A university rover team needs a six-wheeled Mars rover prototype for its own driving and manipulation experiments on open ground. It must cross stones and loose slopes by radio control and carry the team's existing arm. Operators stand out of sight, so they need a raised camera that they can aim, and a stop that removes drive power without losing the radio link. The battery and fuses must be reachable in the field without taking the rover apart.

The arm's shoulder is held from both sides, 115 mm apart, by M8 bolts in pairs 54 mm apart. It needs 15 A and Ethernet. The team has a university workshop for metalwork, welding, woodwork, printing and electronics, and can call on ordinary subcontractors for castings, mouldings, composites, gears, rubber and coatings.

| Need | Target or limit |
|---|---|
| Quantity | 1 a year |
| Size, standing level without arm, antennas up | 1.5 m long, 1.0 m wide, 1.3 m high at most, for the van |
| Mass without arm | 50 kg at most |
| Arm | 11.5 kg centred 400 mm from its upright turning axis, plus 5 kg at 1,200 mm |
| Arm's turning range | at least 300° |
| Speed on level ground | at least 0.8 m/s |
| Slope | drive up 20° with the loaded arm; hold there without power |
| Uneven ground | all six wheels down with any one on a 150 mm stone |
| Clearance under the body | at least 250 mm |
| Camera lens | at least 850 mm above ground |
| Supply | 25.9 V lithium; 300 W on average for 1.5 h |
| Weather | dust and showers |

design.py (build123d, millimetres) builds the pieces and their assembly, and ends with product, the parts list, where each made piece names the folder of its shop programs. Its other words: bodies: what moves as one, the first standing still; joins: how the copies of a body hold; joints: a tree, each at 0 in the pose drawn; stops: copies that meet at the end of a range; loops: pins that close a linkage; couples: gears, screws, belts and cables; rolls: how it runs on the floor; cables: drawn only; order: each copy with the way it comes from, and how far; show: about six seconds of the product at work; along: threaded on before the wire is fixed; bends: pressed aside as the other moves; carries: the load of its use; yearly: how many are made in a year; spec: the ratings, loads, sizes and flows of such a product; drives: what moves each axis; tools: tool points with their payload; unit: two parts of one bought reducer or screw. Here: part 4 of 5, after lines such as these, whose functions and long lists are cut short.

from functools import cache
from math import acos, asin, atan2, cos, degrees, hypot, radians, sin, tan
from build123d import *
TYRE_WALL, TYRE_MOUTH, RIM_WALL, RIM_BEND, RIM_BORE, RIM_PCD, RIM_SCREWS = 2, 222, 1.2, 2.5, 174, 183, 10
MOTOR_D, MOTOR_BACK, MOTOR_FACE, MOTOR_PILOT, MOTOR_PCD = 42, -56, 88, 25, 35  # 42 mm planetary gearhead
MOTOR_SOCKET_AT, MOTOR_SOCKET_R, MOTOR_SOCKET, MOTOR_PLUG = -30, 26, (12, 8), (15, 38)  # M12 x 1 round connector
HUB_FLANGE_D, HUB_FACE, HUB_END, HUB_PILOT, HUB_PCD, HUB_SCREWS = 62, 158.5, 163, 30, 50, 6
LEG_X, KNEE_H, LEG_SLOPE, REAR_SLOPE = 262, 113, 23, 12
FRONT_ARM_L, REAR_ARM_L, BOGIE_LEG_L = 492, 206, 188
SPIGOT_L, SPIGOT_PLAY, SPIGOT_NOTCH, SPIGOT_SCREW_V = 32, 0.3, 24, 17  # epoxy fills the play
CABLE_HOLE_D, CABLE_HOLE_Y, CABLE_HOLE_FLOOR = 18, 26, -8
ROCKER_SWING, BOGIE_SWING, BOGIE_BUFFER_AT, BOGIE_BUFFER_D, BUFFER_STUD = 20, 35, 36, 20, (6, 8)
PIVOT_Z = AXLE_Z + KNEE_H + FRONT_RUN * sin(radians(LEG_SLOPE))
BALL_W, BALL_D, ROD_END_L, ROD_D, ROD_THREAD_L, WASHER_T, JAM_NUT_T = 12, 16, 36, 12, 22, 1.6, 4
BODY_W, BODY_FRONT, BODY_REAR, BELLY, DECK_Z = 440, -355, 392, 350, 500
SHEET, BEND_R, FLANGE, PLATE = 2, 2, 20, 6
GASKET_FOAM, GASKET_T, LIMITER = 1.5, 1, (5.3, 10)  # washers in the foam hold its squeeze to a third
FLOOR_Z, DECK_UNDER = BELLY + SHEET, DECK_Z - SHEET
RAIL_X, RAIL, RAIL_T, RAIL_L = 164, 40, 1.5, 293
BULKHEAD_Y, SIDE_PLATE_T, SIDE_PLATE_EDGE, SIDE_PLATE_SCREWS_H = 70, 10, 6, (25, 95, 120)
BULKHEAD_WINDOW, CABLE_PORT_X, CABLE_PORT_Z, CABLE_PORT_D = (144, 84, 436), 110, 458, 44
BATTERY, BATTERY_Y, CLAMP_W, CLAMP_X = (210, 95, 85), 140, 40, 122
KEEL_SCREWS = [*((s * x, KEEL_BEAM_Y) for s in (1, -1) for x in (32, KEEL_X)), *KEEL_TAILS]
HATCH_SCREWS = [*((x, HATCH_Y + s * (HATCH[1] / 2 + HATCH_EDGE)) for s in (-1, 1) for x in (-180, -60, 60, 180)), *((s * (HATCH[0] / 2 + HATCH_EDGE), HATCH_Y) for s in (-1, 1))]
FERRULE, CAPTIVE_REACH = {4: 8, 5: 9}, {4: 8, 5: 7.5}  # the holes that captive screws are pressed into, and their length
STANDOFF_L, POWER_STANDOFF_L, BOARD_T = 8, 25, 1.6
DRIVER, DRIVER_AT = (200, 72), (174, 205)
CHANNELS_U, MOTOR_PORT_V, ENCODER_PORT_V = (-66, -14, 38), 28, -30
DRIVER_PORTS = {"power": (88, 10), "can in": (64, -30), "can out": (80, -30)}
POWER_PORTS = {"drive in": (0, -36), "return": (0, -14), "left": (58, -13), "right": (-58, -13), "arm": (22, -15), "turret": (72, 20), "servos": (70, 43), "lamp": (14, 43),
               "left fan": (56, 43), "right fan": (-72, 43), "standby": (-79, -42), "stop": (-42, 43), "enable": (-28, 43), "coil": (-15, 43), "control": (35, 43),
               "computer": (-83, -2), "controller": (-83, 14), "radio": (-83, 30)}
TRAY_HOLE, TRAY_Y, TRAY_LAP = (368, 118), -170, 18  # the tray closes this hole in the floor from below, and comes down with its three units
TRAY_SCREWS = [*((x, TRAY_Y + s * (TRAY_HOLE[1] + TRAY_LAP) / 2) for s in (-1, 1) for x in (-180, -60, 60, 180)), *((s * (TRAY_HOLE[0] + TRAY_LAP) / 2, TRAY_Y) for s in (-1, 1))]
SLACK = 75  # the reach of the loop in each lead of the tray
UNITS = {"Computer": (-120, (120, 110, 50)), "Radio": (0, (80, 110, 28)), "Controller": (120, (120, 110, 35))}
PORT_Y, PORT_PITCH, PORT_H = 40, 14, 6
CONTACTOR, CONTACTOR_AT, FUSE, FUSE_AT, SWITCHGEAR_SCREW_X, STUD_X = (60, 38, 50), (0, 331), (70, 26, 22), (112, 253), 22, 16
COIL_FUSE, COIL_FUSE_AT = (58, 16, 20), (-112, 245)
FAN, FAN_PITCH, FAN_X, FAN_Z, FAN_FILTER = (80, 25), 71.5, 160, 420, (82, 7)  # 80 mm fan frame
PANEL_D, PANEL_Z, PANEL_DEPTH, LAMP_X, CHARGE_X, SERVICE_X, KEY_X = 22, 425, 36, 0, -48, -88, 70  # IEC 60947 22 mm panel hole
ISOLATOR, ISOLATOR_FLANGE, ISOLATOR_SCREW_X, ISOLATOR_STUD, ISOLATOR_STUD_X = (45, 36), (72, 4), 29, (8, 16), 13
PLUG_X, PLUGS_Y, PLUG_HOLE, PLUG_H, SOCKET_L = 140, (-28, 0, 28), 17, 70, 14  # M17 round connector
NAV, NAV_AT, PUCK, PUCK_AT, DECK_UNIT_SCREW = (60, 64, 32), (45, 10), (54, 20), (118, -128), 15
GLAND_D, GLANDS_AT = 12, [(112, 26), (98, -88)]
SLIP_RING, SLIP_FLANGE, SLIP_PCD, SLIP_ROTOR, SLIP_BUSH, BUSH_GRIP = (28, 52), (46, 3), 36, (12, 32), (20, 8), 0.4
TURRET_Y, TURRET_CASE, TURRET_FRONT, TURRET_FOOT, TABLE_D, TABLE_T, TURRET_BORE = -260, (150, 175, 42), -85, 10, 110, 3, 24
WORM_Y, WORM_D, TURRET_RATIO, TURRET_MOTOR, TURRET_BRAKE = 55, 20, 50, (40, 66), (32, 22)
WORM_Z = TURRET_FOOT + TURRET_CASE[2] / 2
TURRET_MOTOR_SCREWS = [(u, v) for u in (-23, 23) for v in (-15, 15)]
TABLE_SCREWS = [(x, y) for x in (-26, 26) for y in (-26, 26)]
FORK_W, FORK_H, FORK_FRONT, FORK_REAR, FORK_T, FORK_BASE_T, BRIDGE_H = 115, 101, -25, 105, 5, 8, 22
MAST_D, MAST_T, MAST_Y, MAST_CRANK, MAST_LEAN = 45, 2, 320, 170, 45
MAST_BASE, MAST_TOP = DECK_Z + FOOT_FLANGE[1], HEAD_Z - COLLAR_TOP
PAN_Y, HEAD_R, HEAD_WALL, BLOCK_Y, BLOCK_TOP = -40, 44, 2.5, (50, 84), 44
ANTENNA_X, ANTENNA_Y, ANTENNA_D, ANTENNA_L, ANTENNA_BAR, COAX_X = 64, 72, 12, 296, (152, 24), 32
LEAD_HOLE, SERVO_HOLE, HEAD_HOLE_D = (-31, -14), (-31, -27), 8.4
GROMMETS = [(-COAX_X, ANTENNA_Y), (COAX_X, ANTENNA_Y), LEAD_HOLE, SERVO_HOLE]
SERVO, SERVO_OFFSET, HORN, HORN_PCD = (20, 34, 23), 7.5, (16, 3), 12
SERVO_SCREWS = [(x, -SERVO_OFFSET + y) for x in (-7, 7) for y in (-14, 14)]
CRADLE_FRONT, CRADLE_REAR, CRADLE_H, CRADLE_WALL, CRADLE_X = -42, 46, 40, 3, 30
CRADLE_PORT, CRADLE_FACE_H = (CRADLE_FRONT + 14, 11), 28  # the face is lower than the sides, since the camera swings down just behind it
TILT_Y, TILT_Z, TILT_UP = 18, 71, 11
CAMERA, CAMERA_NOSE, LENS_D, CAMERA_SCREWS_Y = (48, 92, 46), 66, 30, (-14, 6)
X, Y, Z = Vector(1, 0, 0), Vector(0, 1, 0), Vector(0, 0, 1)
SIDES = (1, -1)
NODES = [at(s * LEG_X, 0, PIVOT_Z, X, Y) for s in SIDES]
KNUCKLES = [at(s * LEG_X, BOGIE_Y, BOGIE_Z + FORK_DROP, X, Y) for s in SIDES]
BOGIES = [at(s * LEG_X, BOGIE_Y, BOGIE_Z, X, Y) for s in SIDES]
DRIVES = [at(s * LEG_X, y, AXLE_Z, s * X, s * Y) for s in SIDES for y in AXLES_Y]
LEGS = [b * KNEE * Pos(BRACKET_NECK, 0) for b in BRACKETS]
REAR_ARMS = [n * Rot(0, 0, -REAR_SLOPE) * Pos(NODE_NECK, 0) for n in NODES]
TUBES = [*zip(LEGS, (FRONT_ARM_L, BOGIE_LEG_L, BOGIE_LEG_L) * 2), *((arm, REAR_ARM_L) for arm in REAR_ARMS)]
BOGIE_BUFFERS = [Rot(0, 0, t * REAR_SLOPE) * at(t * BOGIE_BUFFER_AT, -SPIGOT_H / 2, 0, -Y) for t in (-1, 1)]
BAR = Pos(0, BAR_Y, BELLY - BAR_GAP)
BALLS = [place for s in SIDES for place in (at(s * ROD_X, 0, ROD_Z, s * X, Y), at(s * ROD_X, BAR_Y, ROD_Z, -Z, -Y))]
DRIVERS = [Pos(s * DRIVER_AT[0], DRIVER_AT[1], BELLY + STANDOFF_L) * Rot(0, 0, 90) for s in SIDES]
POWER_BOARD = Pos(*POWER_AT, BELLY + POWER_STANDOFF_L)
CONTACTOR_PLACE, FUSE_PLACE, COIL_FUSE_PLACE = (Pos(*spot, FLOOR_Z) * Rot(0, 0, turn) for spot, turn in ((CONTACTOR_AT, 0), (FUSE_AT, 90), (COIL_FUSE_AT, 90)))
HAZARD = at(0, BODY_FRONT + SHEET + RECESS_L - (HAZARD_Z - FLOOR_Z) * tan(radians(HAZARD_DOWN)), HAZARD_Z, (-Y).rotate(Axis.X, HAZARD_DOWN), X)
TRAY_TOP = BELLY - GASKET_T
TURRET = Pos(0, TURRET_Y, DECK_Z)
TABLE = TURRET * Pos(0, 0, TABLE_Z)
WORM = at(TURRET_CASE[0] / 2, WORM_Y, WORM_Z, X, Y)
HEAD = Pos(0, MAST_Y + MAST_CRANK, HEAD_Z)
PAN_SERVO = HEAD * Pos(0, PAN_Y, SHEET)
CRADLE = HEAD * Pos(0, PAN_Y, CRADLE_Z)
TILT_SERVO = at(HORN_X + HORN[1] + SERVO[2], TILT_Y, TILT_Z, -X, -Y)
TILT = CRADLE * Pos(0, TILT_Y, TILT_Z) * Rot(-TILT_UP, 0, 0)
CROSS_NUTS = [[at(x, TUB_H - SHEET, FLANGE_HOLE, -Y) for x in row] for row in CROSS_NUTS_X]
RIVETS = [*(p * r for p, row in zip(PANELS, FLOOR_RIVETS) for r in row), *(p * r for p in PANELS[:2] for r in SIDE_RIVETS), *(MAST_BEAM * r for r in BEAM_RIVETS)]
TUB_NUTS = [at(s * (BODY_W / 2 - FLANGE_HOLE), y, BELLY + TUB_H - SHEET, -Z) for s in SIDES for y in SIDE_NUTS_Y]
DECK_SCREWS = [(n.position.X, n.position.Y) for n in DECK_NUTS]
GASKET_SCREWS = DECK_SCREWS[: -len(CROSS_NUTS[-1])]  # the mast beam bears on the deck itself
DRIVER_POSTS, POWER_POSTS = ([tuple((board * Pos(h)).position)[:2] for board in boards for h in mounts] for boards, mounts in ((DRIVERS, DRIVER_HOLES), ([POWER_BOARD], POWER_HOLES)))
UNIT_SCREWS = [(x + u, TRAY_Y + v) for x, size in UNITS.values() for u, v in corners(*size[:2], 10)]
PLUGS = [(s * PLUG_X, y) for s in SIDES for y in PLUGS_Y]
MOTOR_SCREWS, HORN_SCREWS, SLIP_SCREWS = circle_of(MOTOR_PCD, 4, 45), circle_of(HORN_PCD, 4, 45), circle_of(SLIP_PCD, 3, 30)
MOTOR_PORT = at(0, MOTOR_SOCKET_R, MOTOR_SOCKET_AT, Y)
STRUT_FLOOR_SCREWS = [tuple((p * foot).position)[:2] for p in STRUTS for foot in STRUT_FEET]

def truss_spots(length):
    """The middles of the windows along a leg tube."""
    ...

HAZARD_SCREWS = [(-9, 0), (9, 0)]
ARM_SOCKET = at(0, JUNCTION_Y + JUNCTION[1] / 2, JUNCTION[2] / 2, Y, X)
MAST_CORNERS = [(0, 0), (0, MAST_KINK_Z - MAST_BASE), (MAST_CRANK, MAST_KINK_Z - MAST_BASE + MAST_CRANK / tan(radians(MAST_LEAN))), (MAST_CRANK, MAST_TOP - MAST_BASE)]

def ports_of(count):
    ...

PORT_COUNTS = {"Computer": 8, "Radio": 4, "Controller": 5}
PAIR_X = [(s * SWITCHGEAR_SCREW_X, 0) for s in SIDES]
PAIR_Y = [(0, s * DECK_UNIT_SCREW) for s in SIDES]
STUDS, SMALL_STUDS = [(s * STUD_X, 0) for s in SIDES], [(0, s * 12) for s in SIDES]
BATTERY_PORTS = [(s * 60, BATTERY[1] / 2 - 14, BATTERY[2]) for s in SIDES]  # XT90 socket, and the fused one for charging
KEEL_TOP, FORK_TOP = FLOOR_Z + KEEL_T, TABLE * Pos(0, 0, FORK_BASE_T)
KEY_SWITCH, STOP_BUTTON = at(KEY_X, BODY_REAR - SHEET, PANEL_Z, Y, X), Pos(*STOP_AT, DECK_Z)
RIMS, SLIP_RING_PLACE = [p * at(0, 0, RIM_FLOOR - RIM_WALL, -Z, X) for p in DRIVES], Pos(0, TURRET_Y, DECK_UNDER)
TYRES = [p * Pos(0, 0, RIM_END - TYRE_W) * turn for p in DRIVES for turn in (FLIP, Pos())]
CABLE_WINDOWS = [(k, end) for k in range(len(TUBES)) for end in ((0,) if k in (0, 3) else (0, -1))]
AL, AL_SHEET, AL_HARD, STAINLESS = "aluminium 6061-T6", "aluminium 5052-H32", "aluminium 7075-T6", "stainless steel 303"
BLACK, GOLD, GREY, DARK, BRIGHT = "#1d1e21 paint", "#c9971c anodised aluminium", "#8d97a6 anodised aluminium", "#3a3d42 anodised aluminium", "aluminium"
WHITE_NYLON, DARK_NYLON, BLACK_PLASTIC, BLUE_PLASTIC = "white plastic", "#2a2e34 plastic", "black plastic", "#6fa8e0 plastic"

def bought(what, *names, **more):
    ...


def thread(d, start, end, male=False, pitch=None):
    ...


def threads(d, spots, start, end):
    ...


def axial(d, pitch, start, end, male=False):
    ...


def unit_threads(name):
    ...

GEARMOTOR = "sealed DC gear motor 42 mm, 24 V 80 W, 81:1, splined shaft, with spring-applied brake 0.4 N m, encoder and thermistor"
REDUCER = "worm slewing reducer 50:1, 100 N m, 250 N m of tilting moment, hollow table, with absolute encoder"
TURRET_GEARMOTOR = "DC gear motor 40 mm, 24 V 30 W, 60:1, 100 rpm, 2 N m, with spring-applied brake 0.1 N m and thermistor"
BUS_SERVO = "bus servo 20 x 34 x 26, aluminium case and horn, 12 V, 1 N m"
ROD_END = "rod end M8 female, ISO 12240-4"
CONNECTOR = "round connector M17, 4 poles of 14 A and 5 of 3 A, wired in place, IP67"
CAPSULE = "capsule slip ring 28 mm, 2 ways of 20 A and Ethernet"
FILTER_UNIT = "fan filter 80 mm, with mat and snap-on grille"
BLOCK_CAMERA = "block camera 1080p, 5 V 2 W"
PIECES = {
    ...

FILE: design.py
    **bought("flanged polymer plain bearing 25 x 28 x 16.5, dry running", "Rocker bush", material="PA6-GF30", finish="#55585c plastic"),
    **bought("flanged polymer plain bearing 20 x 23 x 11.5, dry running", "Bogie bush", material="PA6-GF30", finish="#55585c plastic"),
    **bought("closed-cell polyethylene tyre insert for a 196 mm rim, 22 x 65, 60 kg/m3", "Tyre insert", material="foam", finish="#2a2a2a plastic", grams=56),
    **bought("captive knurled panel screw M4, press-in", "Hatch screw", material=STAINLESS, finish="blackened steel", grams=6, threads=[axial(4, 0.7, -SHEET - GASKET_T, -CAPTIVE_REACH[4], True)]),
    **bought("captive knurled panel screw M5, press-in", "Battery screw", material=STAINLESS, finish="stainless steel", grams=9, threads=[axial(5, 0.8, -SHEET, -CAPTIVE_REACH[5], True)]),
    **bought("rubber bush 12 x 24 x 8", "Slip ring bush", material="rubber EPDM", finish="black rubber"),
    **bought("cable grommet 4.5 x 8.4 x 2", "Grommet", material="rubber EPDM", finish="black rubber"),
    **bought("cable grommet 40 x 44 x 2", "Port grommet", material="rubber EPDM", finish="black rubber"),
    **bought("edge trim for 2 mm sheet, 440 long", "Window trim", material="rubber EPDM", finish="black rubber"),
    **bought("self-adhesive edge trim for 2 mm sheet, 160 long", "Notch trim", material="rubber EPDM", finish="black rubber"),
    **bought("self-adhesive edge trim for 2 mm sheet, 115 long", "Truss trim", material="rubber EPDM", finish="black rubber"),
    **bought("ribbed tube plug 40 x 40 x 1.5", "Rail plug", material="LDPE", finish=BLACK_PLASTIC),
    **bought("circlip DIN 472 32 x 1.2", "Pin circlip", material="spring steel", finish="blackened steel", flexible=True),
    **bought("circlip DIN 472 35 x 1.5", "Wheel circlip", material="spring steel", finish="blackened steel", flexible=True),
    **bought("parallel key DIN 6885 A 5 x 5 x 20", "Hub key", material="steel C45", finish="steel"),
    **bought("radial shaft seal DIN 3760 25 x 35 x 7", "Lip seal", material="rubber NBR", finish="black rubber", grams=7),
    **bought("domed polyurethane buffer 20 x 22, 90 Shore A, M5 stud", "Crank buffer", material="TPU", finish="black rubber", grams=12, threads=[axial(5, 0.8, 0, -10, True)]),
    **bought("polyurethane buffer 20 x 8, 90 Shore A, M6 stud", "Bogie buffer", material="TPU", finish="black rubber", grams=8, threads=[axial(BUFFER_STUD[0], 1, 0, -BUFFER_STUD[1], True)]),
    **bought(ROD_END, "Rod end", material="stainless steel 304", finish="stainless steel", grams=36, threads=[thread(8, (ROD_END_L, 0, 0), (ROD_END_L - 18, 0, 0))]),
    **bought(ROD_END, "Rod ball", material="stainless steel 420", finish="stainless steel", grams=10),
    **bought(GEARMOTOR, "Gearmotor", finish="#2b2d31 paint", grams=880,
             threads=[*threads(4, MOTOR_SCREWS, MOTOR_FACE, MOTOR_FACE - 8), thread(MOTOR_SOCKET[0], (MOTOR_PORT * Pos(0, 0, MOTOR_SOCKET[1])).position, MOTOR_PORT.position, True, 1)]),
    **bought("M12 hybrid plug, 2 poles of 12 A and 7 of 1.5 A, IP67", "Motor plug", finish="#b02820 plastic", grams=18, threads=[axial(MOTOR_SOCKET[0], 1, 0, MOTOR_SOCKET[1] + 1)]),
    **bought(GEARMOTOR, "Gearmotor shaft", finish="steel", grams=40),
    **bought(REDUCER, "Turret case", finish="#3c3f45 paint", grams=620,
             threads=[*(thread(4, (WORM * Pos(spot)).position, (WORM * Pos(*spot, -8)).position) for spot in TURRET_MOTOR_SCREWS), *threads(3, SLIP_SCREWS, 0, 8)]),
    **bought(REDUCER, "Turret table", finish=DARK, grams=330, threads=threads(6, TABLE_SCREWS, 0, -14)),
    **bought(REDUCER, "Turret worm", finish=BRIGHT, grams=90),
    **bought(TURRET_GEARMOTOR, "Turret motor", finish="#b9c6d0 paint", grams=380),
    **bought(TURRET_GEARMOTOR, "Turret brake", finish="#2b2d31 paint", grams=70),
    **bought(TURRET_GEARMOTOR, "Turret motor shaft", finish="steel", grams=15),
    **bought(CAPSULE, "Slip ring stator", finish=BLACK_PLASTIC, grams=75),
    **bought(CAPSULE, "Slip ring rotor", finish=BLACK_PLASTIC, grams=25),
    **bought(BUS_SERVO, "Servo", finish=DARK, grams=21, threads=threads(2, SERVO_SCREWS, 0, 5)),
    **bought(BUS_SERVO, "Servo horn", finish=DARK, grams=2, threads=threads(2, HORN_SCREWS, SERVO[2] + HORN[1], SERVO[2] + 0.2)),
    **bought(BLOCK_CAMERA, "Camera", finish="#2b3138 paint", grams=150, threads=threads(3, [(0, y) for y in CAMERA_SCREWS_Y], -CAMERA[2] / 2, 6 - CAMERA[2] / 2)),
    **bought(BLOCK_CAMERA, "Lens", material="glass", finish="#0b0d16 paint", grams=6),
    **bought("USB camera 26 x 26, 5 V 1 W", "Hazard camera", finish=BRIGHT, grams=18, threads=threads(3, HAZARD_SCREWS, 0, 7)),
    **bought("rod antenna 2.4 GHz, 300 mm, M8 bulkhead stud", "Antenna", finish=BLACK_PLASTIC, grams=35, threads=[axial(8, 1.25, 0, -10, True)]),
    **bought("active GNSS antenna, 54 mm", "Satellite antenna", finish="#35404a plastic", grams=55, threads=threads(4, PAIR_Y, 0, 8)),
    **bought("inertial and GNSS unit, 5 V 1 W", "Navigation unit", finish=BLACK, grams=95, threads=threads(4, PAIR_Y, 0, 8)),
    **bought(CONNECTOR, "Leg socket", finish=BLUE_PLASTIC, grams=12, threads=[axial(PLUG_HOLE, 1, 0, -SOCKET_L, True)]),
    **bought(CONNECTOR, "Leg plug", finish=BLACK_PLASTIC, grams=12),
    **bought(CONNECTOR, "Plug nut", finish=BLUE_PLASTIC, grams=3),
    **bought("panel nut M17 x 1", "Socket nut", material="PA6", finish=BLACK_PLASTIC, threads=[axial(PLUG_HOLE, 1, 0, 4)]),
    **bought("panel nut M22 x 1.5", "Panel nut", material="PA6", finish=BLACK_PLASTIC, threads=[axial(PANEL_D, 1.5, 0, 6)]),
    **bought("M17 hybrid panel socket, 2 poles of 20 A and Ethernet, IP67", "Arm socket", finish="nickel", grams=30, threads=[axial(PLUG_HOLE, 1, 0, -10, True)]),
    **bought("emergency stop button 22 mm, latching, two normally closed contacts, 24 V 6 A, IP65", "Stop button", finish="red plastic", grams=55, threads=[axial(PANEL_D, 1.5, 0, -14, True)]),
    **bought("battery isolator with key, 32 V 100 A, two M8 studs", "Key switch", finish=BLACK_PLASTIC, grams=120),
    **bought("charging socket 22 mm with cap, 30 V 10 A", "Charge socket", finish=BLACK_PLASTIC, grams=25, threads=[axial(PANEL_D, 1.5, 0, -14, True)]),
    **bought("Ethernet socket 22 mm with cap", "Service socket", finish=BLACK_PLASTIC, grams=25, threads=[axial(PANEL_D, 1.5, 0, -14, True)]),
    **bought("panel indicator lamp 22 mm, 24 V 0.5 W", "Lamp", finish="#f0a020 plastic", grams=20, threads=[axial(PANEL_D, 1.5, 0, -14, True)]),
    **bought("lithium-ion battery pack 25.9 V 20 Ah, 100 A peak, with protection board, thermistor, charging port and strap", "Battery", finish="#2458a8 plastic", grams=3400),
    **bought("DC contactor 100 A, normally open, coil 24 V 2 W", "Contactor", finish=BLACK_PLASTIC, grams=190, threads=threads(4, PAIR_X, 0, 8)),
    **bought("MIDI fuse 60 A 32 V in its holder", "Main fuse", finish=BLACK_PLASTIC, grams=45, threads=threads(4, PAIR_X, 0, 8)),
    **bought("blade fuse 7.5 A 32 V in its holder", "Coil fuse", finish=BLACK_PLASTIC, grams=20, threads=threads(4, PAIR_X, 0, 8)),
    **bought("fanless embedded computer, 12 V 15 W", "Computer", finish=DARK, grams=520, threads=unit_threads("Computer")),
    **bought("Ethernet radio 2.4 GHz, 12 V 6 W", "Radio", finish=WHITE_NYLON, grams=170, threads=unit_threads("Radio")),
    **bought("real-time controller with FPGA and CAN, 12 V 8 W", "Controller", finish=GREY, grams=330, threads=unit_threads("Controller")),
    **bought("fan 80 x 25, 12 V 1.5 W", "Fan", finish=BLACK_PLASTIC, grams=75),  # they blow inward, so that no gap in the body draws dust
    **bought(FILTER_UNIT, "Fan filter", material="ABS", finish=BLACK_PLASTIC, grams=18),
    **bought(FILTER_UNIT, "Filter mat", material="foam", finish="#2a2a2a plastic", grams=1),
}


# ---------------------------------------------------------------- links and joints

SIDE_NAMES = ("left", "right")
WHEELS = [f"{side} {place} wheel" for side in SIDE_NAMES for place in ("front", "middle", "rear")]
CARRIERS = [f"{side} {link}" for side in SIDE_NAMES for link in ("rocker", "bogie", "bogie")]


def of(piece, k=0, each=1):
    """The names of the k-th lot of copies of a piece."""
    return [f"{piece}-{k * each + n + 1}" for n in range(each)]


def one(piece, k=0):
    return f"{piece}-{k + 1}"


def lot(k, parts):
    return [name for piece, each in parts.items() for name in of(piece, k, each)]


def first(*pieces):
    return [one(piece) for piece in pieces]


def bearing(kind, k):
    return [one(f"{kind} bearing outer", k), one(f"{kind} bearing inner", k)]


def drive_end(k):
    """What stands still with the leg at wheel k."""
    return lot(k, {"Leg bracket": 1, "Clamp screw": 2, "Tube screw": 8, "Motor housing": 1, "Gearmotor": 1, "Motor screw": 4, "Motor plug": 1,
                   "Bearing nose": 1, "Wheel bearing outer": 2, "Outer spacer": 1, "Wheel circlip": 1, "Lip seal": 1})


def trims(*tubes):
    return [one("Truss trim", n) for n, (k, _) in enumerate(CABLE_WINDOWS) if k in tubes]


def ball_pin(k):
    return lot(k, {"Rod ball": 1, "Ball washer": 1, "Ball screw": 1})


BODIES = {"body": first("Tub"), "bar": [one("Differential bar"), *of("Pin bearing outer", 0, 2), one("Pin circlip"), *ball_pin(1), *ball_pin(3)]}
for k, side in enumerate(SIDE_NAMES):
    BODIES[f"{side} rocker"] = [*lot(k, {"Rocker node": 1, "Front arm": 1, "Rear arm": 1, "Front cover": 1, "Rear cover": 1, "Knuckle": 1, "Bogie buffer": 2, "Fork cheek": 2, "Cheek screw": 4,
                                         "Bogie pin": 1, "Bogie spacer": 1, "End washer": 1, "End screw": 1, "Rocker axle": 1, "Pinch screw": 2, "Axle cap": 2,
                                         "Axle screw": 2, "Crank": 1}), *of("Tube screw", 6 + k, 8), *trims(3 * k, 6 + k), *ball_pin(2 * k), *drive_end(3 * k)]
    BODIES[f"{side} bogie"] = [*lot(k, {"Bogie node": 1, "Bogie leg": 2, "Bogie cover": 2, "Bogie bush": 2}), *trims(3 * k + 1, 3 * k + 2), *drive_end(3 * k + 1), *drive_end(3 * k + 2)]
    BODIES[f"{side} rod"] = lot(k, {"Tie rod": 1, "Rod end": 2, "Jam nut": 2})
for k, wheel in enumerate(WHEELS):
    BODIES[wheel] = lot(k, {"Rim": 1, "Tyre": 2, "Tyre insert": 2, "Spoke disc": 1, "Hub ring": 1, "Rim screw": RIM_SCREWS, "Wheel screw": HUB_SCREWS, "Wheel hub": 1, "Hub key": 1,
                            "Drive shaft": 1, "Wheel spacer": 1, "Wheel bearing inner": 2, "Gearmotor shaft": 1}) + [one("End washer", 3 + k), one("End screw", 3 + k)]
BODIES["turret"] = [*lot(0, {"Turret table": 1, "Fork base": 1, "Fork side": 2, "Fork bridge": 1, "Fork screw": 10, "Table screw": 4, "Junction box": 1, "Junction screw": 2, "Arm socket": 1,
                            "Slip ring rotor": 1, "Slip ring bush": 1}), one("Socket nut", len(PLUGS))]
BODIES["worm"] = first("Turret worm", "Turret motor shaft")
BODIES["cradle"] = [*first("Cradle", "Servo horn"), *of("Pan horn screw", 0, 4), one("Servo", 1), *of("Servo screw", 1, 4)]
BODIES["camera"] = [*first("Camera", "Lens", "Tilt bracket"), one("Servo horn", 1), *of("Tilt horn screw", 0, 4), *of("Camera screw", 0, 2)]


def hinge(name, on, moves, place, axis, **more):
    return {"name": name, "type": "hinge", "on": on, "moves": moves, "at": list(place.position), "axis": list(axis), **more}


# The ground moves rockers and bogies, and the rover's weight on it holds them. Rockers, bogies and bar have no motor.
JOINTS = [
    *(hinge(f"{side} rocker", "body", f"{side} rocker", p, X, range=[-ROCKER_SWING, ROCKER_SWING], holds_by="load") for side, p in zip(SIDE_NAMES, NODES)),
    *(hinge(f"{side} bogie", f"{side} rocker", f"{side} bogie", p, X, range=[-BOGIE_SWING, BOGIE_SWING], holds_by="load") for side, p in zip(SIDE_NAMES, BOGIES)),
    hinge("bar", "body", "bar", BAR, Z),
    *({**hinge(f"{side} rod", f"{side} rocker", f"{side} rod", p, X), "type": "ball"} for side, p in zip(SIDE_NAMES, BALLS[::2])),
    *(hinge(wheel, carrier, wheel, p, X) for wheel, carrier, p in zip(WHEELS, CARRIERS, DRIVES)),
    hinge("turret", "body", "turret", TABLE, Z, range=[-170, 170]),
    hinge("worm", "body", "worm", TURRET * WORM, X),
    hinge("pan", "body", "cradle", CRADLE, Z, range=[-150, 150]),
    hinge("tilt", "cradle", "camera", TILT, -X, range=[-45 - TILT_UP, 45 - TILT_UP]),
]

STOPS = [
    *({"joint": f"{side} rocker", "at": end * ROCKER_SWING, "between": [one("Crank", k), one("Crank buffer", 2 + k if end > 0 else 1 - k)]} for k, side in enumerate(SIDE_NAMES) for end in SIDES),
    *({"joint": f"{side} bogie", "at": end * BOGIE_SWING, "between": [one("Bogie leg", 2 * k + (end > 0)), one("Bogie buffer", 2 * k + (end > 0))]} for k, side in enumerate(SIDE_NAMES) for end in SIDES),
]

PANEL_NAMES = [*first("Front panel", "Rear panel"), *of("Bulkhead", 0, 2), one("Mast beam")]
NUT_HOSTS = [one("Tub")] * len(TUB_NUTS) + [name for name, row in zip(PANEL_NAMES, CROSS_NUTS) for _ in row] + [one("Deck")] * len(HATCH_SCREWS) + [one("Tub")] * len(TRAY_SCREWS)
STANDOFFS = [*of("Board standoff", 0, len(DRIVER_POSTS)), *of("Power standoff", 0, len(POWER_POSTS))]
TUBE_NAMES = [*(name for k in range(2) for name in (one("Front arm", k), *of("Bogie leg", k, 2))), *of("Rear arm", 0, 2)]
TUBE_ENDS = [*((one("Leg bracket", k), one("Bogie node" if k % 3 else "Rocker node", k // 3)) for k in range(6)), *((one("Rocker node", k), one("Knuckle", k)) for k in range(2))]

# Glue is epoxy at the legs, the mast, the handle and the nut strips, polyurethane at the tyres, a demountable retainer on the rockers' hexagons,
# anaerobic locker at the end screws, and a self-adhesive back elsewhere.
# All other threads in metal that have no lock nut take the same locker, but for those of deck, hatch, tray and battery clamp
JOINS = [
    *([one("Clinch nut", k), host, "press"] for k, host in enumerate(NUT_HOSTS)),
    *([post, one("Tub"), "press"] for post in STANDOFFS),
    *([screw, one(host), "press"] for kind, count, host in (("Hatch screw", len(HATCH_SCREWS), "Hatch"), ("Battery screw", 2, "Battery clamp")) for screw in of(kind, 0, count)),
    *([washer, host, "glue"] for washer, host in zip(of("Gasket washer", 0, len(GASKET_SCREWS)), NUT_HOSTS)),
    *([washer, one("Tray"), "glue"] for washer in of("Tray washer", 0, len(TRAY_SCREWS))),
    *([one("Nut strip", k), one("Rail", k), "glue"] for k in range(2)),
    *([tube, end, "glue"] for tube, ends in zip(TUBE_NAMES, TUBE_ENDS) for end in ends),
    *([trim, tube, "glue"] for k, tube in enumerate(TUBE_NAMES) for trim in trims(k)),
    *([one("Slip ring bush"), seat, "press"] for seat in first("Turret table", "Slip ring rotor")),
    *([plug, rail, "press"] for plug, rail in zip(of("Rail plug", 0, 2), of("Rail", 0, 2))),
    *([trim, one("Bulkhead", 1), "glue"] for trim in of("Notch trim", 0, 2)),
    [one("Lens"), one("Camera"), "glue"],  # the camera is bought with its lens fitted
    *([one("Mast"), socket, "glue"] for socket in first("Mast foot", "Mast collar")),
    *([piece, one(host), "glue"] for kind, count, host in (("Air filter", 2, "Front panel"), ("Crank wiper", 2, "Tub"), ("Deck gasket", 1, "Tub"), ("Hatch gasket", 1, "Deck"),
                                                            ("Tray gasket", 1, "Tray"), ("Battery pad", 2, "Battery")) for piece in of(kind, 0, count)),
    *([one("End screw", k), shaft, "glue"] for k, shaft in enumerate((*of("Bogie pin", 0, 2), one("Bar pin"), *of("Drive shaft", 0, 6)))),
    *([one(bush, k), one(host, k // 2), "press"] for bush, host in (("Rocker bush", "Rocker boss"), ("Bogie bush", "Bogie node")) for k in range(4)),
    *([outer, one("Differential bar"), "press"] for outer in of("Pin bearing outer", 0, 2)),
    *([one("Wheel bearing inner", k), one("Drive shaft", k // 2), "press"] for k in range(12)),
    *([one("Lip seal", k), one("Bearing nose", k), "press"] for k in range(6)),
    *([one("Motor housing", k), one("Leg bracket", k), "clamp"] for k in range(6)),
    *([one("Rocker axle", k), one(hub, k), how] for k in range(2) for hub, how in (("Crank", "clamp"), ("Rocker node", "glue"))),
    [one("Bar pin"), one("Keel plate"), "press"],
    *([plug, one("Handle"), "glue"] for plug in of("Handle plug", 0, 2)),
    *([one("Tyre insert", k), one("Rim", k // 2), "glue"] for k in range(12)),
    *([one("Tyre", k), one("Tyre insert", k), "glue"] for k in range(12)),
    *([one(cover, k), one(tube, k), "glue"] for cover, tube, count in (("Front cover", "Front arm", 2), ("Rear cover", "Rear arm", 2), ("Bogie cover", "Bogie leg", 4)) for k in range(count)),
]


# ---------------------------------------------------------------- order of assembly


def put(names, way=None, travel=40):
    names = [names] if isinstance(names, str) else names
    return {"put": names} if way is None else {"put": names, "from": list(way), "travel": travel}


def along(names, *moves):
    """Several straight moves, from the piece's place outward."""
    return {"put": [names] if isinstance(names, str) else names, "path": [list(move) for move in moves]}


def group(name, *steps):
    return {"group": name, "steps": list(steps)}


def out_of(place):
    return Plane(place).z_dir


def by_direction(piece, places, travel=20, start=0):
    """One step for all the copies that come from the same side."""
    lots = {}
    for k, place in enumerate(places):
        lots.setdefault(tuple(round(v, 4) + 0.0 for v in out_of(place)), []).append(one(piece, start + k))
    return [put(names, way, travel) for way, names in lots.items()]


def tube_fixed(k):
    return [put(of("Tube screw", 2 * k + n, 4), s * X, 20) for n, s in enumerate(SIDES)]


def clinched(host):
    return put([one("Clinch nut", k) for k, name in enumerate(NUT_HOSTS[: -len(TRAY_SCREWS)]) if name == host], -Z, 10)


def hull_steps():
    return [
        put(one("Tub")), clinched(one("Tub")), *(group(name, put(name), clinched(name)) for name in PANEL_NAMES),
        group("pivot box", put("@Bulkhead-1"), put(of("Side plate", 0, 2), Y), put("@Bulkhead-2", Y), put(of("Bulkhead screw", 0, 6), -Y, 20), put(of("Bulkhead screw", 1, 6), Y, 20),
              put(of("Buffer strut", 0, 2), -Y, 15), put(of("Buffer strut", 1, 2), Y, 15), put(of("Strut screw", 0, 2), -Y, 25), put(of("Strut screw", 1, 2), Y, 25),
              put(of("Crank buffer", 0, 2), Y, 15), put(of("Crank buffer", 1, 2), -Y, 15),
              put(one("Window trim"), -Y, 10), put(of("Port grommet", 0, 2), Y, 10), put(of("Notch trim", 0, 2), Y, 10)),
        group("keel", put(one("Keel plate")), put(one("Bar pin"), Z, 60)),
        put("@pivot box", -Y, 460), put(of("Strut foot screw", 0, len(STRUT_FLOOR_SCREWS)), -Z, 20), put("@keel", Z, 200), put(of("Keel end screw", 0, 2), -Y, 20),
        along("@Mast beam-1", -10 * Z, 160 * Y), put("@Front panel-1", -Y), put("@Rear panel-1", Y, 60), *by_direction("Rivet", RIVETS), put(of("Keel screw", 0, len(KEEL_SCREWS)), -Z, 20),
        put(STANDOFFS, -Z, 30), put(of("Clinch nut", 0, len(NUT_HOSTS))[-len(TRAY_SCREWS):], Z, 10),
        group("handle", put(one("Handle")), *(put(one("Handle plug", k), s * X, 25) for k, s in enumerate(SIDES))),
        put("@handle", Y), *(put(of("Handle screw", k, 2), s * X, 20) for k, s in enumerate(SIDES)),
        put(of("Air filter", 0, 2), Y), put(of("Crank wiper", 0, 2), Z, 20),
        group("hood", put(one("Camera hood")), put(one("Hazard camera"), out_of(HAZARD), 100), put(of("Hazard camera screw", 0, 2), -out_of(HAZARD), 20)),
        along("@hood", 21 * Y, 160 * Z), put(of("Hood screw", 0, 4), -Z, 20),
    ]


def pivot_steps(k, s):
    out = s * X
    return [
        group(f"boss {k}", put(one("Rocker boss", k)), put(one("Rocker bush", 2 * k), -out, 20), put(one("Rocker bush", 2 * k + 1), out, 20),
              put(one("Rocker axle", k), out, 90)),
        put(one("Crank", k), Z, 190), put(f"@boss {k}", out, 90), put(of("Boss screw", k, 4), out, 25), put(one("Axle cap", 2 * k), -out, 20), put(one("Axle screw", 2 * k), -out, 25),
        along(of("Pinch screw", k, 2), 31 * s * Y, -45 * out, -15 * s * Y, 60 * Z),
    ]


def differential_steps():
    steps = [
        group("bar", put(one("Differential bar")), put(bearing("Pin", 0), -Z), put(bearing("Pin", 1), -Z), put(one("Pin circlip"), -Z, 15)),
        put("@bar", -Z), put(one("End washer", 2), -Z, 15), put(one("End screw", 2), -Z, 25),
    ]
    for k, s in enumerate(SIDES):
        ends = [[one("Rod end", n), one("Rod ball", n)] for n in (2 * k, 2 * k + 1)]
        steps += [
            group(f"rod {k}", put(one("Tie rod", k)), put(one("Jam nut", 2 * k), -Y), put(one("Jam nut", 2 * k + 1), Y), put(ends[0], -Y), put(ends[1], Y)),
            put(one("Ball washer", 2 * k), s * X), put(one("Ball washer", 2 * k + 1), -Z), put(f"@rod {k}", s * X, 60),
            put(one("Ball screw", 2 * k), s * X, 60), put(one("Ball screw", 2 * k + 1), -Z),
        ]
    return steps


def suspension_steps(k, s):
    """The bogie goes onto its pin before the inner cheek closes the fork."""
    down_leg = [-Plane(LEGS[3 * k + n]).x_dir for n in range(3)]
    rearward, out = Plane(REAR_ARMS[k]).x_dir, s * X
    outer, inner = (2 * k, 2 * k + 1)[::s]
    bogie = [put(one("Bogie node", k)), put(one("Bogie bush", 2 * k), X, 15), put(one("Bogie bush", 2 * k + 1), -X, 15), put(one("Bogie spacer", k), X, 50)]
    for n in (1, 2):
        bogie += [put(one("Bogie leg", 2 * k + n - 1), down_leg[n]), put(one("Leg bracket", 3 * k + n), down_leg[n]), *tube_fixed(3 * k + n)]
    return [
        group(f"bogie {k}", *bogie, put(of("Bogie cover", k, 2), out, 15), put(trims(3 * k + 1, 3 * k + 2), -out, 10)),
        group(f"rocker {k}", put(one("Rocker node", k)), put(one("Front arm", k), down_leg[0]), put(one("Leg bracket", 3 * k), down_leg[0]), *tube_fixed(3 * k),
              put(one("Rear arm", k), rearward), put(one("Knuckle", k), rearward), *tube_fixed(6 + k), put([one("Front cover", k), one("Rear cover", k)], out, 15), put(trims(3 * k, 6 + k), -out, 10),
              *by_direction("Bogie buffer", [KNUCKLES[k] * b for b in BOGIE_BUFFERS], start=2 * k),
              put(one("Fork cheek", outer), out, 15), put(of("Cheek screw", outer, 2), out, 20), put(one("Bogie pin", k), out, 60), put(f"@bogie {k}", -out, 60),
              put(one("Fork cheek", inner), -out, 15), put(of("Cheek screw", inner, 2), -out, 20), put(one("End washer", k), -out, 15), put(one("End screw", k), -out, 20)),
        put(f"@rocker {k}", out, 60), put(one("Axle cap", 2 * k + 1), out, 15), put(one("Axle screw", 2 * k + 1), out, 25),
    ]


def wheel_steps(k):
    """Each bearing is pressed by its inner ring; shaft and bore guide the spacers."""
    out = out_of(DRIVES[k])
    return [
        group(f"shaft {k}", put(one("Drive shaft", k)), put(bearing("Wheel", 2 * k), out, 55)),
        group(f"nose {k}", put(one("Bearing nose", k)), put(f"@shaft {k}", out, 65), put(one("Wheel spacer", k), out, 45), put(one("Outer spacer", k), out, 45), put(bearing("Wheel", 2 * k + 1), out),
              put(one("Wheel circlip", k), out, 30), along(one("Hub key", k), -3.5 * Z, 30 * out), put(one("Lip seal", k), out, 25),
              put(one("Wheel hub", k), out), put(one("End washer", 3 + k), out, 15), put(one("End screw", 3 + k), out, 20)),
        put(one("Motor housing", k), out, 50), put([one("Gearmotor", k), one("Gearmotor shaft", k)], -out, 135), put(of("Motor screw", k, 4), out, 25), put(of("Clamp screw", k, 2), -Z, 50),
        put(f"@nose {k}", out), put(one("Motor plug", k), Z, 15),
        *(group(f"tyre {n}", put(one("Tyre", n)), put(one("Tyre insert", n), -out_of(TYRES[n]), 70)) for n in (2 * k, 2 * k + 1)),
        group(f"wheel {k}", put(one("Rim", k)), put(f"@tyre {2 * k}", out, 150), put(f"@tyre {2 * k + 1}", out, 80), put(one("Spoke disc", k), out), put(of("Rim screw", k, RIM_SCREWS), -out, 130)),
        put(f"@wheel {k}", out, 160), put(one("Hub ring", k), out, 20), put(of("Wheel screw", k, HUB_SCREWS), out, 25),
    ]


def electrics_steps():
    return [
        *({**along(one("Driver board", k), 4 * Z, -s * 20 * X, -65 * Y, 150 * Z), "turn": {"at": list((DRIVERS[k] * Pos(DRIVER[0] / 2, 0)).position), "axis": list(-X), "angle": 35}} for k, s in enumerate(SIDES)),
        along(one("Power board"), 10 * Z, -80 * Y, 140 * Z), along(of("Board screw", 0, 6), 30 * Z, -20 * X, 130 * Z),
        along(of("Board screw", 1, 6), 30 * Z, 20 * X, 130 * Z), put(of("Board screw", 0, len(DRIVER_POSTS) + len(POWER_POSTS))[len(DRIVER_POSTS):], Z, 150),
        put(one("Contactor"), Z, 160), along(first("Main fuse", "Coil fuse"), 50 * Z, -50 * Y, 110 * Z), put(of("Switchgear screw", 0, 6), -Z, 20),
        put(of("Fan", 0, 2), -Y), put([*of("Fan filter", 0, 2), *of("Filter mat", 0, 2)], Y, 15), put(of("Fan screw", 0, 8), Y, 50), put(of("Fan nut", 0, 8), -Y, 15),
        put(first("Lamp", "Charge socket", "Service socket"), Y, 60), put(of("Panel nut", 0, 3), -Y, 45),
        put(one("Key switch"), -Y, 55), put(of("Key switch screw", 0, 2), Y, 20), put(of("Key switch nut", 0, 2), -Y, 45),
        *(step for k in range(2) for step in (group(f"rail {k}", put(one("Rail", k)), put(one("Nut strip", k), -Y, 190), put(one("Rail plug", k), Y, 20)), put(f"@rail {k}", -Y, 300))),
    ]

def deck_steps():
    return [
        group("junction", put(one("Junction box")), put(one("Arm socket"), Y, 20), along(one("Socket nut", len(PLUGS)), -12 * Y, -30 * Z)),
        group("fork", put(one("Fork base")), put(one("Fork side"), X, 15), put(one("Fork bridge"), -X, 15), put(one("Fork side", 1), -X, 15), put(of("Fork screw", 0, 5), X, 20), put(of("Fork screw", 1, 5), -X, 20)),
        group("turret drive", put(first("Turret case", "Turret table", "Turret worm")), put(first("Turret motor", "Turret brake", "Turret motor shaft"), X), put(of("Turret motor screw", 0, 4), X, 80),
              put(one("Slip ring bush"), Z)),
        group("camera", put([one("Servo", 1), one("Servo horn", 1)]), put(one("Tilt bracket"), -X, 15), put(of("Tilt horn screw", 0, 4), -X, 60),
              put(first("Camera", "Lens"), -X, 60), put(of("Camera screw", 0, 2), -out_of(TILT), 20)),
        group("head", put(one("Head plate")), put(of("Grommet", 0, len(GROMMETS)), Z, 10), put(one("Mast collar"), -Z, 15), put(of("Collar screw", 0, 4), Z, 20), put(first("Servo", "Servo horn"), Z, 15), put(of("Servo screw", 0, 4), -Z, 50),
              put(one("Head housing"), Z), put(of("Housing screw", 0, 4), -Z, 50), put(one("Antenna plate"), Z, 15), put(of("Antenna plate screw", 0, 2), Z, 20),
              put(of("Antenna", 0, 2), Z, 70), put(of("Antenna nut", 0, 2), -Z, 20), put(one("Cradle"), Z, 30), put(of("Pan horn screw", 0, 4), Z, 90),
              put("@camera", Z, 60), put(of("Servo screw", 1, 4), X, 20)),
        group("deck", put(one("Deck")), clinched(one("Deck")), put(one("Hatch gasket"), Z, 10), put(of("Deck seal", 0, 4), Z, 10), put(one("Stop button"), Z, 45), put(one("Panel nut", 3), -Z, 45),
              *(put(lot(k, {"Leg socket": 1, "Leg plug": 1, "Plug nut": 1}), Z, 25) for k in range(len(PLUGS))), put(of("Socket nut", 0, len(PLUGS)), -Z, 20),
              put(of("Deck gland", 0, 2), Z, 20), put(of("Gland nut", 0, 2), -Z, 20), put(first("Navigation unit", "Satellite antenna"), Z, 20), put(of("Deck unit screw", 0, 4), -Z, 20),
              put(one("Rack plate"), -Z, 15), put("@turret drive", Z, 30), put(of("Turret screw", 0, 4), Z, 70), put(first("Slip ring stator", "Slip ring rotor"), -Z), put(of("Slip ring screw", 0, 3), -Z, 60),
              put("@fork", Z, 20), put(of("Table screw", 0, 4), Z, 30), along("@junction", 8 * Z, 140 * Y), put(of("Junction screw", 0, 2), Z, 110),
              put(one("Mast ring"), -Z, 15), put(of("Ring screw", 0, 2), Z, 20), put(one("Mast foot"), Z, 15), put(of("Foot screw", 0, 4), Z, 60), put(one("Mast"), Z, 50),
              put("@head", Z), put(of("Mast screw", 0, 2), X, 15)),
        put(one("Deck gasket"), Z, 15), put(of("Gasket washer", 0, len(GASKET_SCREWS)), Z, 10), put("@deck", Z, 60), put([*of("Deck screw", 0, len(DECK_SCREWS)), *of("Rail screw", 0, 4)], Z, 25),
        group("pack", put(one("Battery")), put(of("Battery pad", 0, 2), Z, 10)), group("clamp", put(one("Battery clamp")), put(of("Battery screw", 0, 2), Z, 20)),
        group("hatch", put(one("Hatch")), put(of("Hatch screw", 0, len(HATCH_SCREWS)), Z, 15)), put("@pack", Z, 170), put("@clamp", Z, 160), put("@hatch", Z, 15),
    ]


def tray_steps():
    """The tray goes on last, and comes off with nothing else disturbed."""
    count = len(TRAY_SCREWS)
    return [
        group("tray", put(one("Tray")), put(one("Tray gasket"), Z, 10), put(of("Tray washer", 0, count), Z, 10), put(first(*UNITS), Z, 20), put(of("Unit screw", 0, len(UNIT_SCREWS)), -Z, 20)),
        put("@tray", -Z, 70), put(of("Tray screw", 0, count), -Z, 20),
    ]


ORDER = [
    *hull_steps(), *(step for k, s in enumerate(SIDES) for step in pivot_steps(k, s)), *electrics_steps(), *differential_steps(),
    *(step for k, s in enumerate(SIDES) for step in suspension_steps(k, s)), *(step for k in range(len(WHEELS)) for step in wheel_steps(k)), *deck_steps(), *tray_steps(),
]


# ---------------------------------------------------------------- harness


def cable(d, finish, *route, bend=0):
    """route: (body, corner) pairs. Each corner is rounded to 3.6 diameters, or to bend where the cable hangs free."""
    spots = [Vector(spot.position if isinstance(spot, Location) else spot) for _, spot in route]
    ways = [(b - a).normalized() for a, b in zip(spots, spots[1:])]
    legs = [(b - a).length for a, b in zip(spots, spots[1:])]
    turns = [0, *(tan(radians(u.get_angle(v)) / 2) for u, v in zip(ways, ways[1:])), 0]
    through = [[route[0][0], list(spots[0]), list(ways[0])]]
    for k in range(1, len(spots) - 1):
        room = min((legs[n] - 1) / (turns[n] + turns[n + 1] + 1e-6) for n in (k - 1, k))
        reach = turns[k] * min(max(bend, 3.6 * d), room)
        ends = [(-reach, ways[k - 1]), (reach, ways[k])] if reach > 0.5 else [(0, ways[k])]
        through += [[route[k][0], list(spots[k] + way * step), list(way)] for step, way in ends]
    return {"d": d, "finish": finish, "through": [*through, [route[-1][0], list(spots[-1]), list(ways[-1])]]}


def fixed(d, finish, *spots, bend=0):
    return cable(d, finish, *(("body", spot) for spot in spots), bend=bend)


def level(spot, z):
    return Vector(spot.X, spot.Y, z)


def hop(d, finish, a, b, z, *by):
    """From one upright terminal to another, across at height z."""
    return fixed(d, finish, a, level(a, z), *(Vector(x, y, z) for x, y in by), level(b, z), b)


def lane(s, k, start, z, end, low):
    """Way k of side s. From a terminal in the front bay, at height z through the window, then through the rear bulkhead's
    rail hole and high along the side, which leaves the battery free to lift out, and at height low under the mast beam."""
    window, x, high = s * (12 + 11 * k), s * (RAIL_X + 11 * (k % 3 - 1)), (479, 470)[k // 3]
    return [level(start, z), Vector(window, -BULKHEAD_Y - 18, z), Vector(window, -BULKHEAD_Y + 25, z), Vector(window, 45 - 6 * k, high), Vector(x, 52 - 4 * (k % 3), high),
            Vector(x, 185 + 8 * (k % 3), high), Vector(x - s * 20, 228 + 8 * (k % 3), low), level(end, low)]


def slack(d, port):
    """From a socket on the tray, forward and back: the loop lets the tray down until a hand reaches the plugs."""
    low, high = port + 3.3 * d * Z, port + 10 * d * Z
    return [port, low, low - SLACK * Y, high - SLACK * Y]


def aft(d, finish, s, k, start, z, end, low):
    return fixed(d, finish, *slack(d, start), *lane(s, k, start, z, end, low), end)


def driver_port(k, spot):
    return (DRIVERS[k] * Pos(*spot, BOARD_T)).position


def power_port(name):
    return (POWER_BOARD * Pos(*POWER_PORTS[name], BOARD_T)).position


def unit_port(name, k):
    x, size = UNITS[name]
    u, v = ports_of(PORT_COUNTS[name])[k]
    return Vector(x + u, TRAY_Y + v, TRAY_TOP + size[2] + PORT_H)


def stud(place, size, spot):
    return (place * Pos(*spot, size[2] + PORT_H)).position


def to_panel(d, finish, a, x, z, height=PANEL_Z):
    """From an upright terminal to the back of a device in the rear panel."""
    end = Vector(x, BODY_REAR - z, height)
    return fixed(d, finish, a, level(a, height), Vector(x, min(a.Y, end.Y - 4 * d) - 2 * d, height), end)


def leg_cable(k, s, n):
    """From the motor's plug at wheel n of a side, inside the leg tubes and over the rocker's pivot to its plug."""
    wheel, rocker, inward = 3 * k + n, f"{SIDE_NAMES[k]} rocker", -s * X
    link, leg, arm = CARRIERS[wheel], LEGS[wheel], REAR_ARMS[k]
    on = lambda tube, u, v, depth: (tube * Pos(u, v)).position + inward * depth
    port = DRIVES[wheel] * MOTOR_PORT * Pos(0, 0, MOTOR_PLUG[1])
    entry, track = truss_spots(TUBES[wheel][1])[0], (0, -3.4, 3.4)[n]
    route = [(link, port), (link, port * Pos(0, 0, 36)), (link, on(leg, entry - 11, -6, 29)), (link, on(leg, entry + 18, -6, 0))]
    if n:
        leave, enter = truss_spots(BOGIE_LEG_L)[-1], truss_spots(REAR_ARM_L)[-1 if n == 1 else 0]
        loop = [(-22, -12), (-22, 52)] if n == 1 else [(22, 25), (22, 92)]
        route += [(link, on(leg, leave - 18, -6, 0)), (link, on(leg, leave + 18, -6, 36)), *((rocker, BOGIES[k].position + Vector(-s * 36, y, z)) for y, z in loop),
                  (rocker, on(arm, enter + 18, -6, 36)), (rocker, on(arm, enter - 18, -6 + 6 * (n - 1), track)), (rocker, on(arm, SPIGOT_L - 8, 0, track))]
    else:
        route += [(rocker, on(leg, FRONT_ARM_L - SPIGOT_L - 20, 0, 0))]
    y = CABLE_HOLE_Y * (1 if n else -1)
    corner = NODES[k].position + Vector(0, y, -CABLE_HOLE_Y * tan(radians(REAR_SLOPE if n else LEG_SLOPE))) + inward * track
    plug, crown = Vector(s * PLUG_X, PLUGS_Y[n], DECK_Z + PLUG_H), (636, 668, 616)[n]
    free = cable(6.5, "black rubber", (rocker, level(corner, PIVOT_Z + 30)), (rocker, level(corner, PIVOT_Z + 50)), (rocker, level(corner, 560) - inward * (24, 42, 10)[n]),
                 ("body", level(corner, crown) - inward * (14, 28, 4)[n]), ("body", level(plug, crown)), ("body", plug), bend=90)
    inside = cable(6.5, "black rubber", *route, (rocker, corner), (rocker, level(corner, PIVOT_Z + 30)))
    return {**inside, "through": inside["through"][:-1] + free["through"]}


def socket_leads(k, s, n):
    """From under a leg's socket to its bridge, and to its port for brake, encoder and thermistor."""
    leads = []
    for d, finish, v, side in ((5, "red rubber", MOTOR_PORT_V, -1), (4, "grey rubber", ENCODER_PORT_V, 1)):
        start, end = Vector(s * PLUG_X + 3 * side, PLUGS_Y[n], DECK_Z - SOCKET_L), driver_port(k, (CHANNELS_U[n], v))
        z, x = CABLE_PORT_Z - 11 + 8 * n, s * CABLE_PORT_X + 5 * side
        leads.append(hop(d, finish, start, end, z, (x, PLUGS_Y[n] + 18), (x, BULKHEAD_Y + 14), (x + s * 36, BULKHEAD_Y + 40)))
    return leads


def down_the_mast(d, x, y, end, low, way=None):
    """From the collar to an upright socket in the body. way: (side, number, height) of its lane to the front bay."""
    inside, foot = [Vector(x, MAST_Y + u + y, MAST_BASE + v) for u, v in MAST_CORNERS[2:0:-1]], Vector(x, MAST_Y + y, low)
    return [*inside, *([*slack(d, end), *lane(*way[:2], end, way[2], foot, low)][::-1] if way else (foot, level(end, low), end))]


def in_head(x, y, z):
    return (HEAD * Pos(x, y, z)).position


def coax(s):
    return fixed(3.5, "black rubber", in_head(s * ANTENNA_X, ANTENNA_Y, -10), in_head(s * ANTENNA_X, ANTENNA_Y, -82), in_head(s * COAX_X, ANTENNA_Y, -82), in_head(s * COAX_X, ANTENNA_Y, 18),
                 in_head(s * 4, 7, 18), *down_the_mast(3.5, s * 4, 7, unit_port("Radio", 2 + (s > 0)), 457 - 1.5 * s, (1, int(s > 0), 466)), bend=16)


def in_cradle(x, y, z):
    return "cradle", (CRADLE * Pos(x, y, z)).position


def pan_loop(inset, hole, before, after):
    """Hangs between cradle and head, for the pan's whole range. The two leads lie one inside the other."""
    y, z = CRADLE_PORT[0], CRADLE_PORT[1] + 2.1 - inset
    port, under = in_cradle(-CRADLE_X - 6, y, z), in_head(*hole, -10)
    loop = cable(4, "black rubber", port, in_cradle(inset - 108, y, z), *(("body", in_head(*spot, inset - 116)) for spot in ((inset - 112, -66), hole)), ("body", under), bend=70)
    ends = cable(4, "black rubber", *before, in_cradle(inset * 1.5 - 16, y, z), port), fixed(4, "black rubber", under, *after)
    return {**loop, "through": ends[0]["through"][:-1] + loop["through"][:-1] + ends[1]["through"]}


def camera_lead():
    back = TILT * Pos(-16, CAMERA[1] - CAMERA_NOSE, -8)
    return pan_loop(0, LEAD_HOLE, [("camera", back), ("camera", back * Pos(0, 20, 0)), in_cradle(-18, CRADLE_REAR + 16, 40), in_cradle(-18, 24, 36), in_cradle(-16, 6, 13)],
                    [in_head(*LEAD_HOLE, 18), in_head(-4, -7, 18), *down_the_mast(4, -4, -7, unit_port("Computer", 5), 458, (-1, 0, 470))])


def tilt_lead():
    """Chains the tilt servo to the pan servo."""
    x, y, z = (TILT_SERVO * Pos(0, -SERVO[1] / 2 - SERVO_OFFSET, 9)).position
    return pan_loop(4.2, SERVO_HOLE, [in_cradle(x, y, z), in_cradle(x, y, 26), in_cradle(18, y, 26), in_cradle(-9.7, y - 4, 9)],
                    [in_head(*SERVO_HOLE, 18), in_head(-SERVO[0] / 2, PAN_Y, 18)])


def to_stud(a, side):
    """From an upright terminal to the lug on one of the key switch's studs."""
    end = (KEY_SWITCH * Pos(side * (ISOLATOR_STUD_X + ISOLATOR_STUD[0] / 2), 0, -ISOLATOR[1] - ISOLATOR_STUD[1] / 2)).position
    return fixed(7, RED, a, level(a, PANEL_Z + 14), *([Vector(a.X + 10, end.Y, PANEL_Z + 14)] if side > 0 else []), end)


def deck_arch(d, start, gland, crown, shoulder, *inside):
    """crown: how far along the arch its highest corner lies, and how high; shoulder: the height at which it turns down to the gland."""
    top = Vector(*gland, DECK_Z + 24)
    arch = fixed(d, "black rubber", *start, level(start[-1] + crown[0] * (top - start[-1]), crown[1]), level(top, shoulder), top, bend=200)
    return {**arch, "through": arch["through"][:-1] + fixed(d, "black rubber", top, *inside)["through"]}


BATTERY_PLUS, BATTERY_MINUS, CHARGE_PORT = (Vector(0, BATTERY_Y, FLOOR_Z + PORT_H) + BATTERY_PORTS[k] + u * X for k, u in ((0, 7), (0, -7), (1, 0)))
CONTACTOR_OUT, CONTACTOR_IN, COIL = (stud(CONTACTOR_PLACE, CONTACTOR, spot) for spot in (*STUDS[::-1], SMALL_STUDS[1]))
FUSE_OUT, FUSE_IN = (stud(FUSE_PLACE, FUSE, spot) for spot in STUDS)
COIL_FUSE_IN, COIL_FUSE_OUT = (stud(COIL_FUSE_PLACE, COIL_FUSE, spot) for spot in STUDS)
STOP_END, SERVICE_END = (STOP_BUTTON * Pos(0, 0, -PANEL_DEPTH)).position, Vector(SERVICE_X, BODY_REAR - PANEL_DEPTH, PANEL_Z)
ROTOR_END, STATOR_POWER, STATOR_DATA = ((SLIP_RING_PLACE * Pos(spot)).position for spot in ((0, 0, SLIP_ROTOR[1]), (0, SLIP_RING[0] / 2, -38), (-SLIP_RING[0] / 2, 0, -38)))
MOTOR_END = (TURRET * WORM * Pos(0, TURRET_BRAKE[0] / 2, TURRET_MOTOR[1] + 4)).position
ENCODER_END = (TURRET * Pos(30, TURRET_FRONT + TURRET_CASE[1], WORM_Z)).position
ARM_END = (FORK_TOP * ARM_SOCKET * Pos(0, 0, -10)).position
NAV_LEAD = Vector(NAV_AT[0] - 2, NAV_AT[1], DECK_Z)
PAN_PORT = (PAN_SERVO * Pos(SERVO[0] / 2, 0, 16)).position
RED, BLACK_LEAD, SIGNAL, DATA = "red rubber", "black rubber", "grey rubber", "blue rubber"

# Supply rails
#   battery  25.9 V, 60 A fuse    pack, main fuse, key switch, contactor's inlet; 10 mm2; 35 A rated, 92 A for seconds (wheels 70, arm 15, turret 3, logic 2.5, brakes 1.5)
#   standby  25.9 V, 7.5 A fuse   from the contactor's inlet to the power board; a stop leaves it on
#   logic    25.9 V, 5 A fuse     from standby to two 12 V, 3 A converters: computer; controller, radio and fans
#   stop     25.9 V, 3 A fuse     from standby through the stop button's two contacts
#   drives   25.9 V, 90 A peak    contactor's outlet to M5 terminals on the power board; 40 A fuses and 4 mm2 to the two driver boards, 15 A to the arm,
#                                 5 A to turret, lamp and the servos' 12 V converter
#   12 V, 3.3 V  1 A each         two converters on each driver board: its gate drivers; its processor, CAN transceiver and three encoders
#   charging 29.4 V, 8 A          from the socket in the rear panel to the pack's own fused port
# Loads
#   wheel motors, 4.2 A rated, 11.6 A peak   a 10 A fuse and a MOSFET bridge with a shunt each; 14 A poles of the deck plug, 1.5 mm2 a lead
#   wheel brakes, 0.25 A                     a switch on each driver board; their springs apply them when the supply or the enable line drops
#   wheel encoders and thermistors           timer and analogue inputs of the driver boards, in the same leg cables; a hot motor's current is cut back
#   turret motor, 1.6 A rated, 3 A peak      DRV8871 on the power board; deck gland
#   turret brake, 0.15 A, and thermistor     a switch behind the stop button and a divider on the power board, in the motor's cable; the controller works and reads them
#   turret encoder                           the controller; deck gland
#   arm, 15 A and Ethernet                   from the power board and the computer through the slip ring to the socket on the turret
#   pan and tilt servos                      12 V and one-wire bus from the power board, up the mast
#   cameras, navigation unit                 USB to the computer; antennas by coax to the radio and the navigation unit; Ethernet to the service socket
#   stop button                              one contact feeds the contactor's coil, the precharge and the turret's brake, the other enables the bridges and frees the wheels' brakes
#   contactor                                the controller charges the drive rail through 10 ohm, reads it, and only then switches the coil on; its watchdog
#                                            or a word by radio drops it, and a rail that then stays up shows a welded contact
#   lamp                                     on the drive rail
CABLES = [
    *(leg_cable(k, s, n) for k, s in enumerate(SIDES) for n in range(3)),
    *(lead for k, s in enumerate(SIDES) for n in range(3) for lead in socket_leads(k, s, n)),
    hop(7, RED, BATTERY_PLUS, FUSE_IN, 474),
    to_stud(FUSE_OUT, 1), to_stud(CONTACTOR_IN, -1),
    hop(7, RED, CONTACTOR_OUT, power_port("drive in"), 440, (-16, 270)),
    hop(7, BLACK_LEAD, BATTERY_MINUS, power_port("return"), 474),
    fixed(5, RED, CHARGE_PORT, level(CHARGE_PORT, 466), Vector(CHARGE_X - 12, 215, 466), Vector(CHARGE_X, 290, PANEL_Z), Vector(CHARGE_X, BODY_REAR - PANEL_DEPTH, PANEL_Z)),
    hop(3, RED, CONTACTOR_IN - 4 * Y, COIL_FUSE_IN, 454, (16, 290)),
    hop(3, RED, COIL_FUSE_OUT, power_port("standby"), 408),
    *(hop(8, RED, power_port(side), driver_port(k, DRIVER_PORTS["power"]), 408) for k, side in enumerate(SIDE_NAMES)),
    hop(4, SIGNAL, power_port("coil"), COIL, 424),
    hop(5, SIGNAL, power_port("stop"), STOP_END, 440),
    hop(3, SIGNAL, power_port("enable"), driver_port(1, DRIVER_PORTS["can out"]), 400, (-70, 288)),
    to_panel(3, SIGNAL, power_port("lamp"), LAMP_X, PANEL_DEPTH),
    fixed(5, DATA, *slack(5, unit_port("Computer", 6)), *lane(-1, 5, unit_port("Computer", 6), 446, Vector(SERVICE_X, 310, 0), 446), SERVICE_END - 24 * Y, SERVICE_END),
    *(to_panel(3, BLACK_LEAD, power_port(f"{side} fan"), s * FAN_X, SHEET + FAN[1], FAN_Z - 10) for s, side in zip(SIDES, SIDE_NAMES)),
    *(aft(4, RED, -1, k, unit_port(name, 0), z, power_port(name.lower()), low) for name, k, z, low in (("Computer", 4, 440, 434), ("Radio", 2, 458, 452), ("Controller", 1, 453, 446))),
    aft(4, SIGNAL, -1, 3, unit_port("Controller", 1), 447, power_port("control"), 428),
    aft(4, DATA, 1, 4, unit_port("Controller", 2), 441, driver_port(0, DRIVER_PORTS["can in"]), 444),
    hop(4, DATA, driver_port(0, DRIVER_PORTS["can out"]), driver_port(1, DRIVER_PORTS["can in"]), 399, (135, 220), (-120, 220)),
    hop(5, DATA, unit_port("Computer", 1), unit_port("Radio", 1), 428, (-130, -114), (-35, -114)),
    hop(5, DATA, unit_port("Computer", 2), unit_port("Controller", 3), 427, (-110, -165), (100, -165)),
    fixed(4, BLACK_LEAD, HAZARD, HAZARD * Pos(0, 0, -70), level(unit_port("Computer", 3), 436) - 90 * Y, level(unit_port("Computer", 3), 436), unit_port("Computer", 3)),
    fixed(4, BLACK_LEAD, NAV_LEAD, level(NAV_LEAD, 460), Vector(-20, -BULKHEAD_Y + 15, 460), Vector(-40, -BULKHEAD_Y - 15, 460), level(unit_port("Computer", 4), 460),
          *slack(4, unit_port("Computer", 4))[::-1]),
    hop(3, BLACK_LEAD, Vector(*PUCK_AT, DECK_Z), Vector(NAV_AT[0] + 2, NAV_AT[1], DECK_Z), 472, (60, -BULKHEAD_Y - 15)),
    deck_arch(4.5, [MOTOR_END, MOTOR_END + 14 * Z], GLANDS_AT[0], (0.55, 592), 556, Vector(*GLANDS_AT[0], 470), *lane(1, 3, MOTOR_END, 474, power_port("turret"), 422)[4:], power_port("turret")),
    deck_arch(3, [ENCODER_END, ENCODER_END + 40 * Y, ENCODER_END + 40 * Y + 44 * Z], GLANDS_AT[1], (0.7, 608), 575, Vector(*GLANDS_AT[1], 428), level(unit_port("Controller", 4), 428),
              *slack(3, unit_port("Controller", 4))[::-1]),
    cable(8, BLACK_LEAD, ("turret", ARM_END), ("turret", level(ROTOR_END, ARM_END.Z)), ("turret", ROTOR_END)),
    fixed(6, RED, STATOR_POWER, STATOR_POWER + Vector(40, 100), *lane(1, 2, STATOR_POWER, STATOR_POWER.Z, power_port("arm"), 448)[1:], power_port("arm")),
    fixed(5, DATA, STATOR_DATA, STATOR_DATA - 50 * X, level(unit_port("Computer", 7), STATOR_DATA.Z), unit_port("Computer", 7)),
    coax(1), coax(-1), camera_lead(), tilt_lead(),
    fixed(4, SIGNAL, PAN_PORT, PAN_PORT + 14 * X, in_head(24, -7, 18), in_head(4, -7, 18), *down_the_mast(4, 4, -7, power_port("servos"), 440)),
]

ARM_CENTRE = list((TABLE * Pos(0, -640, FORK_H - 11)).position)
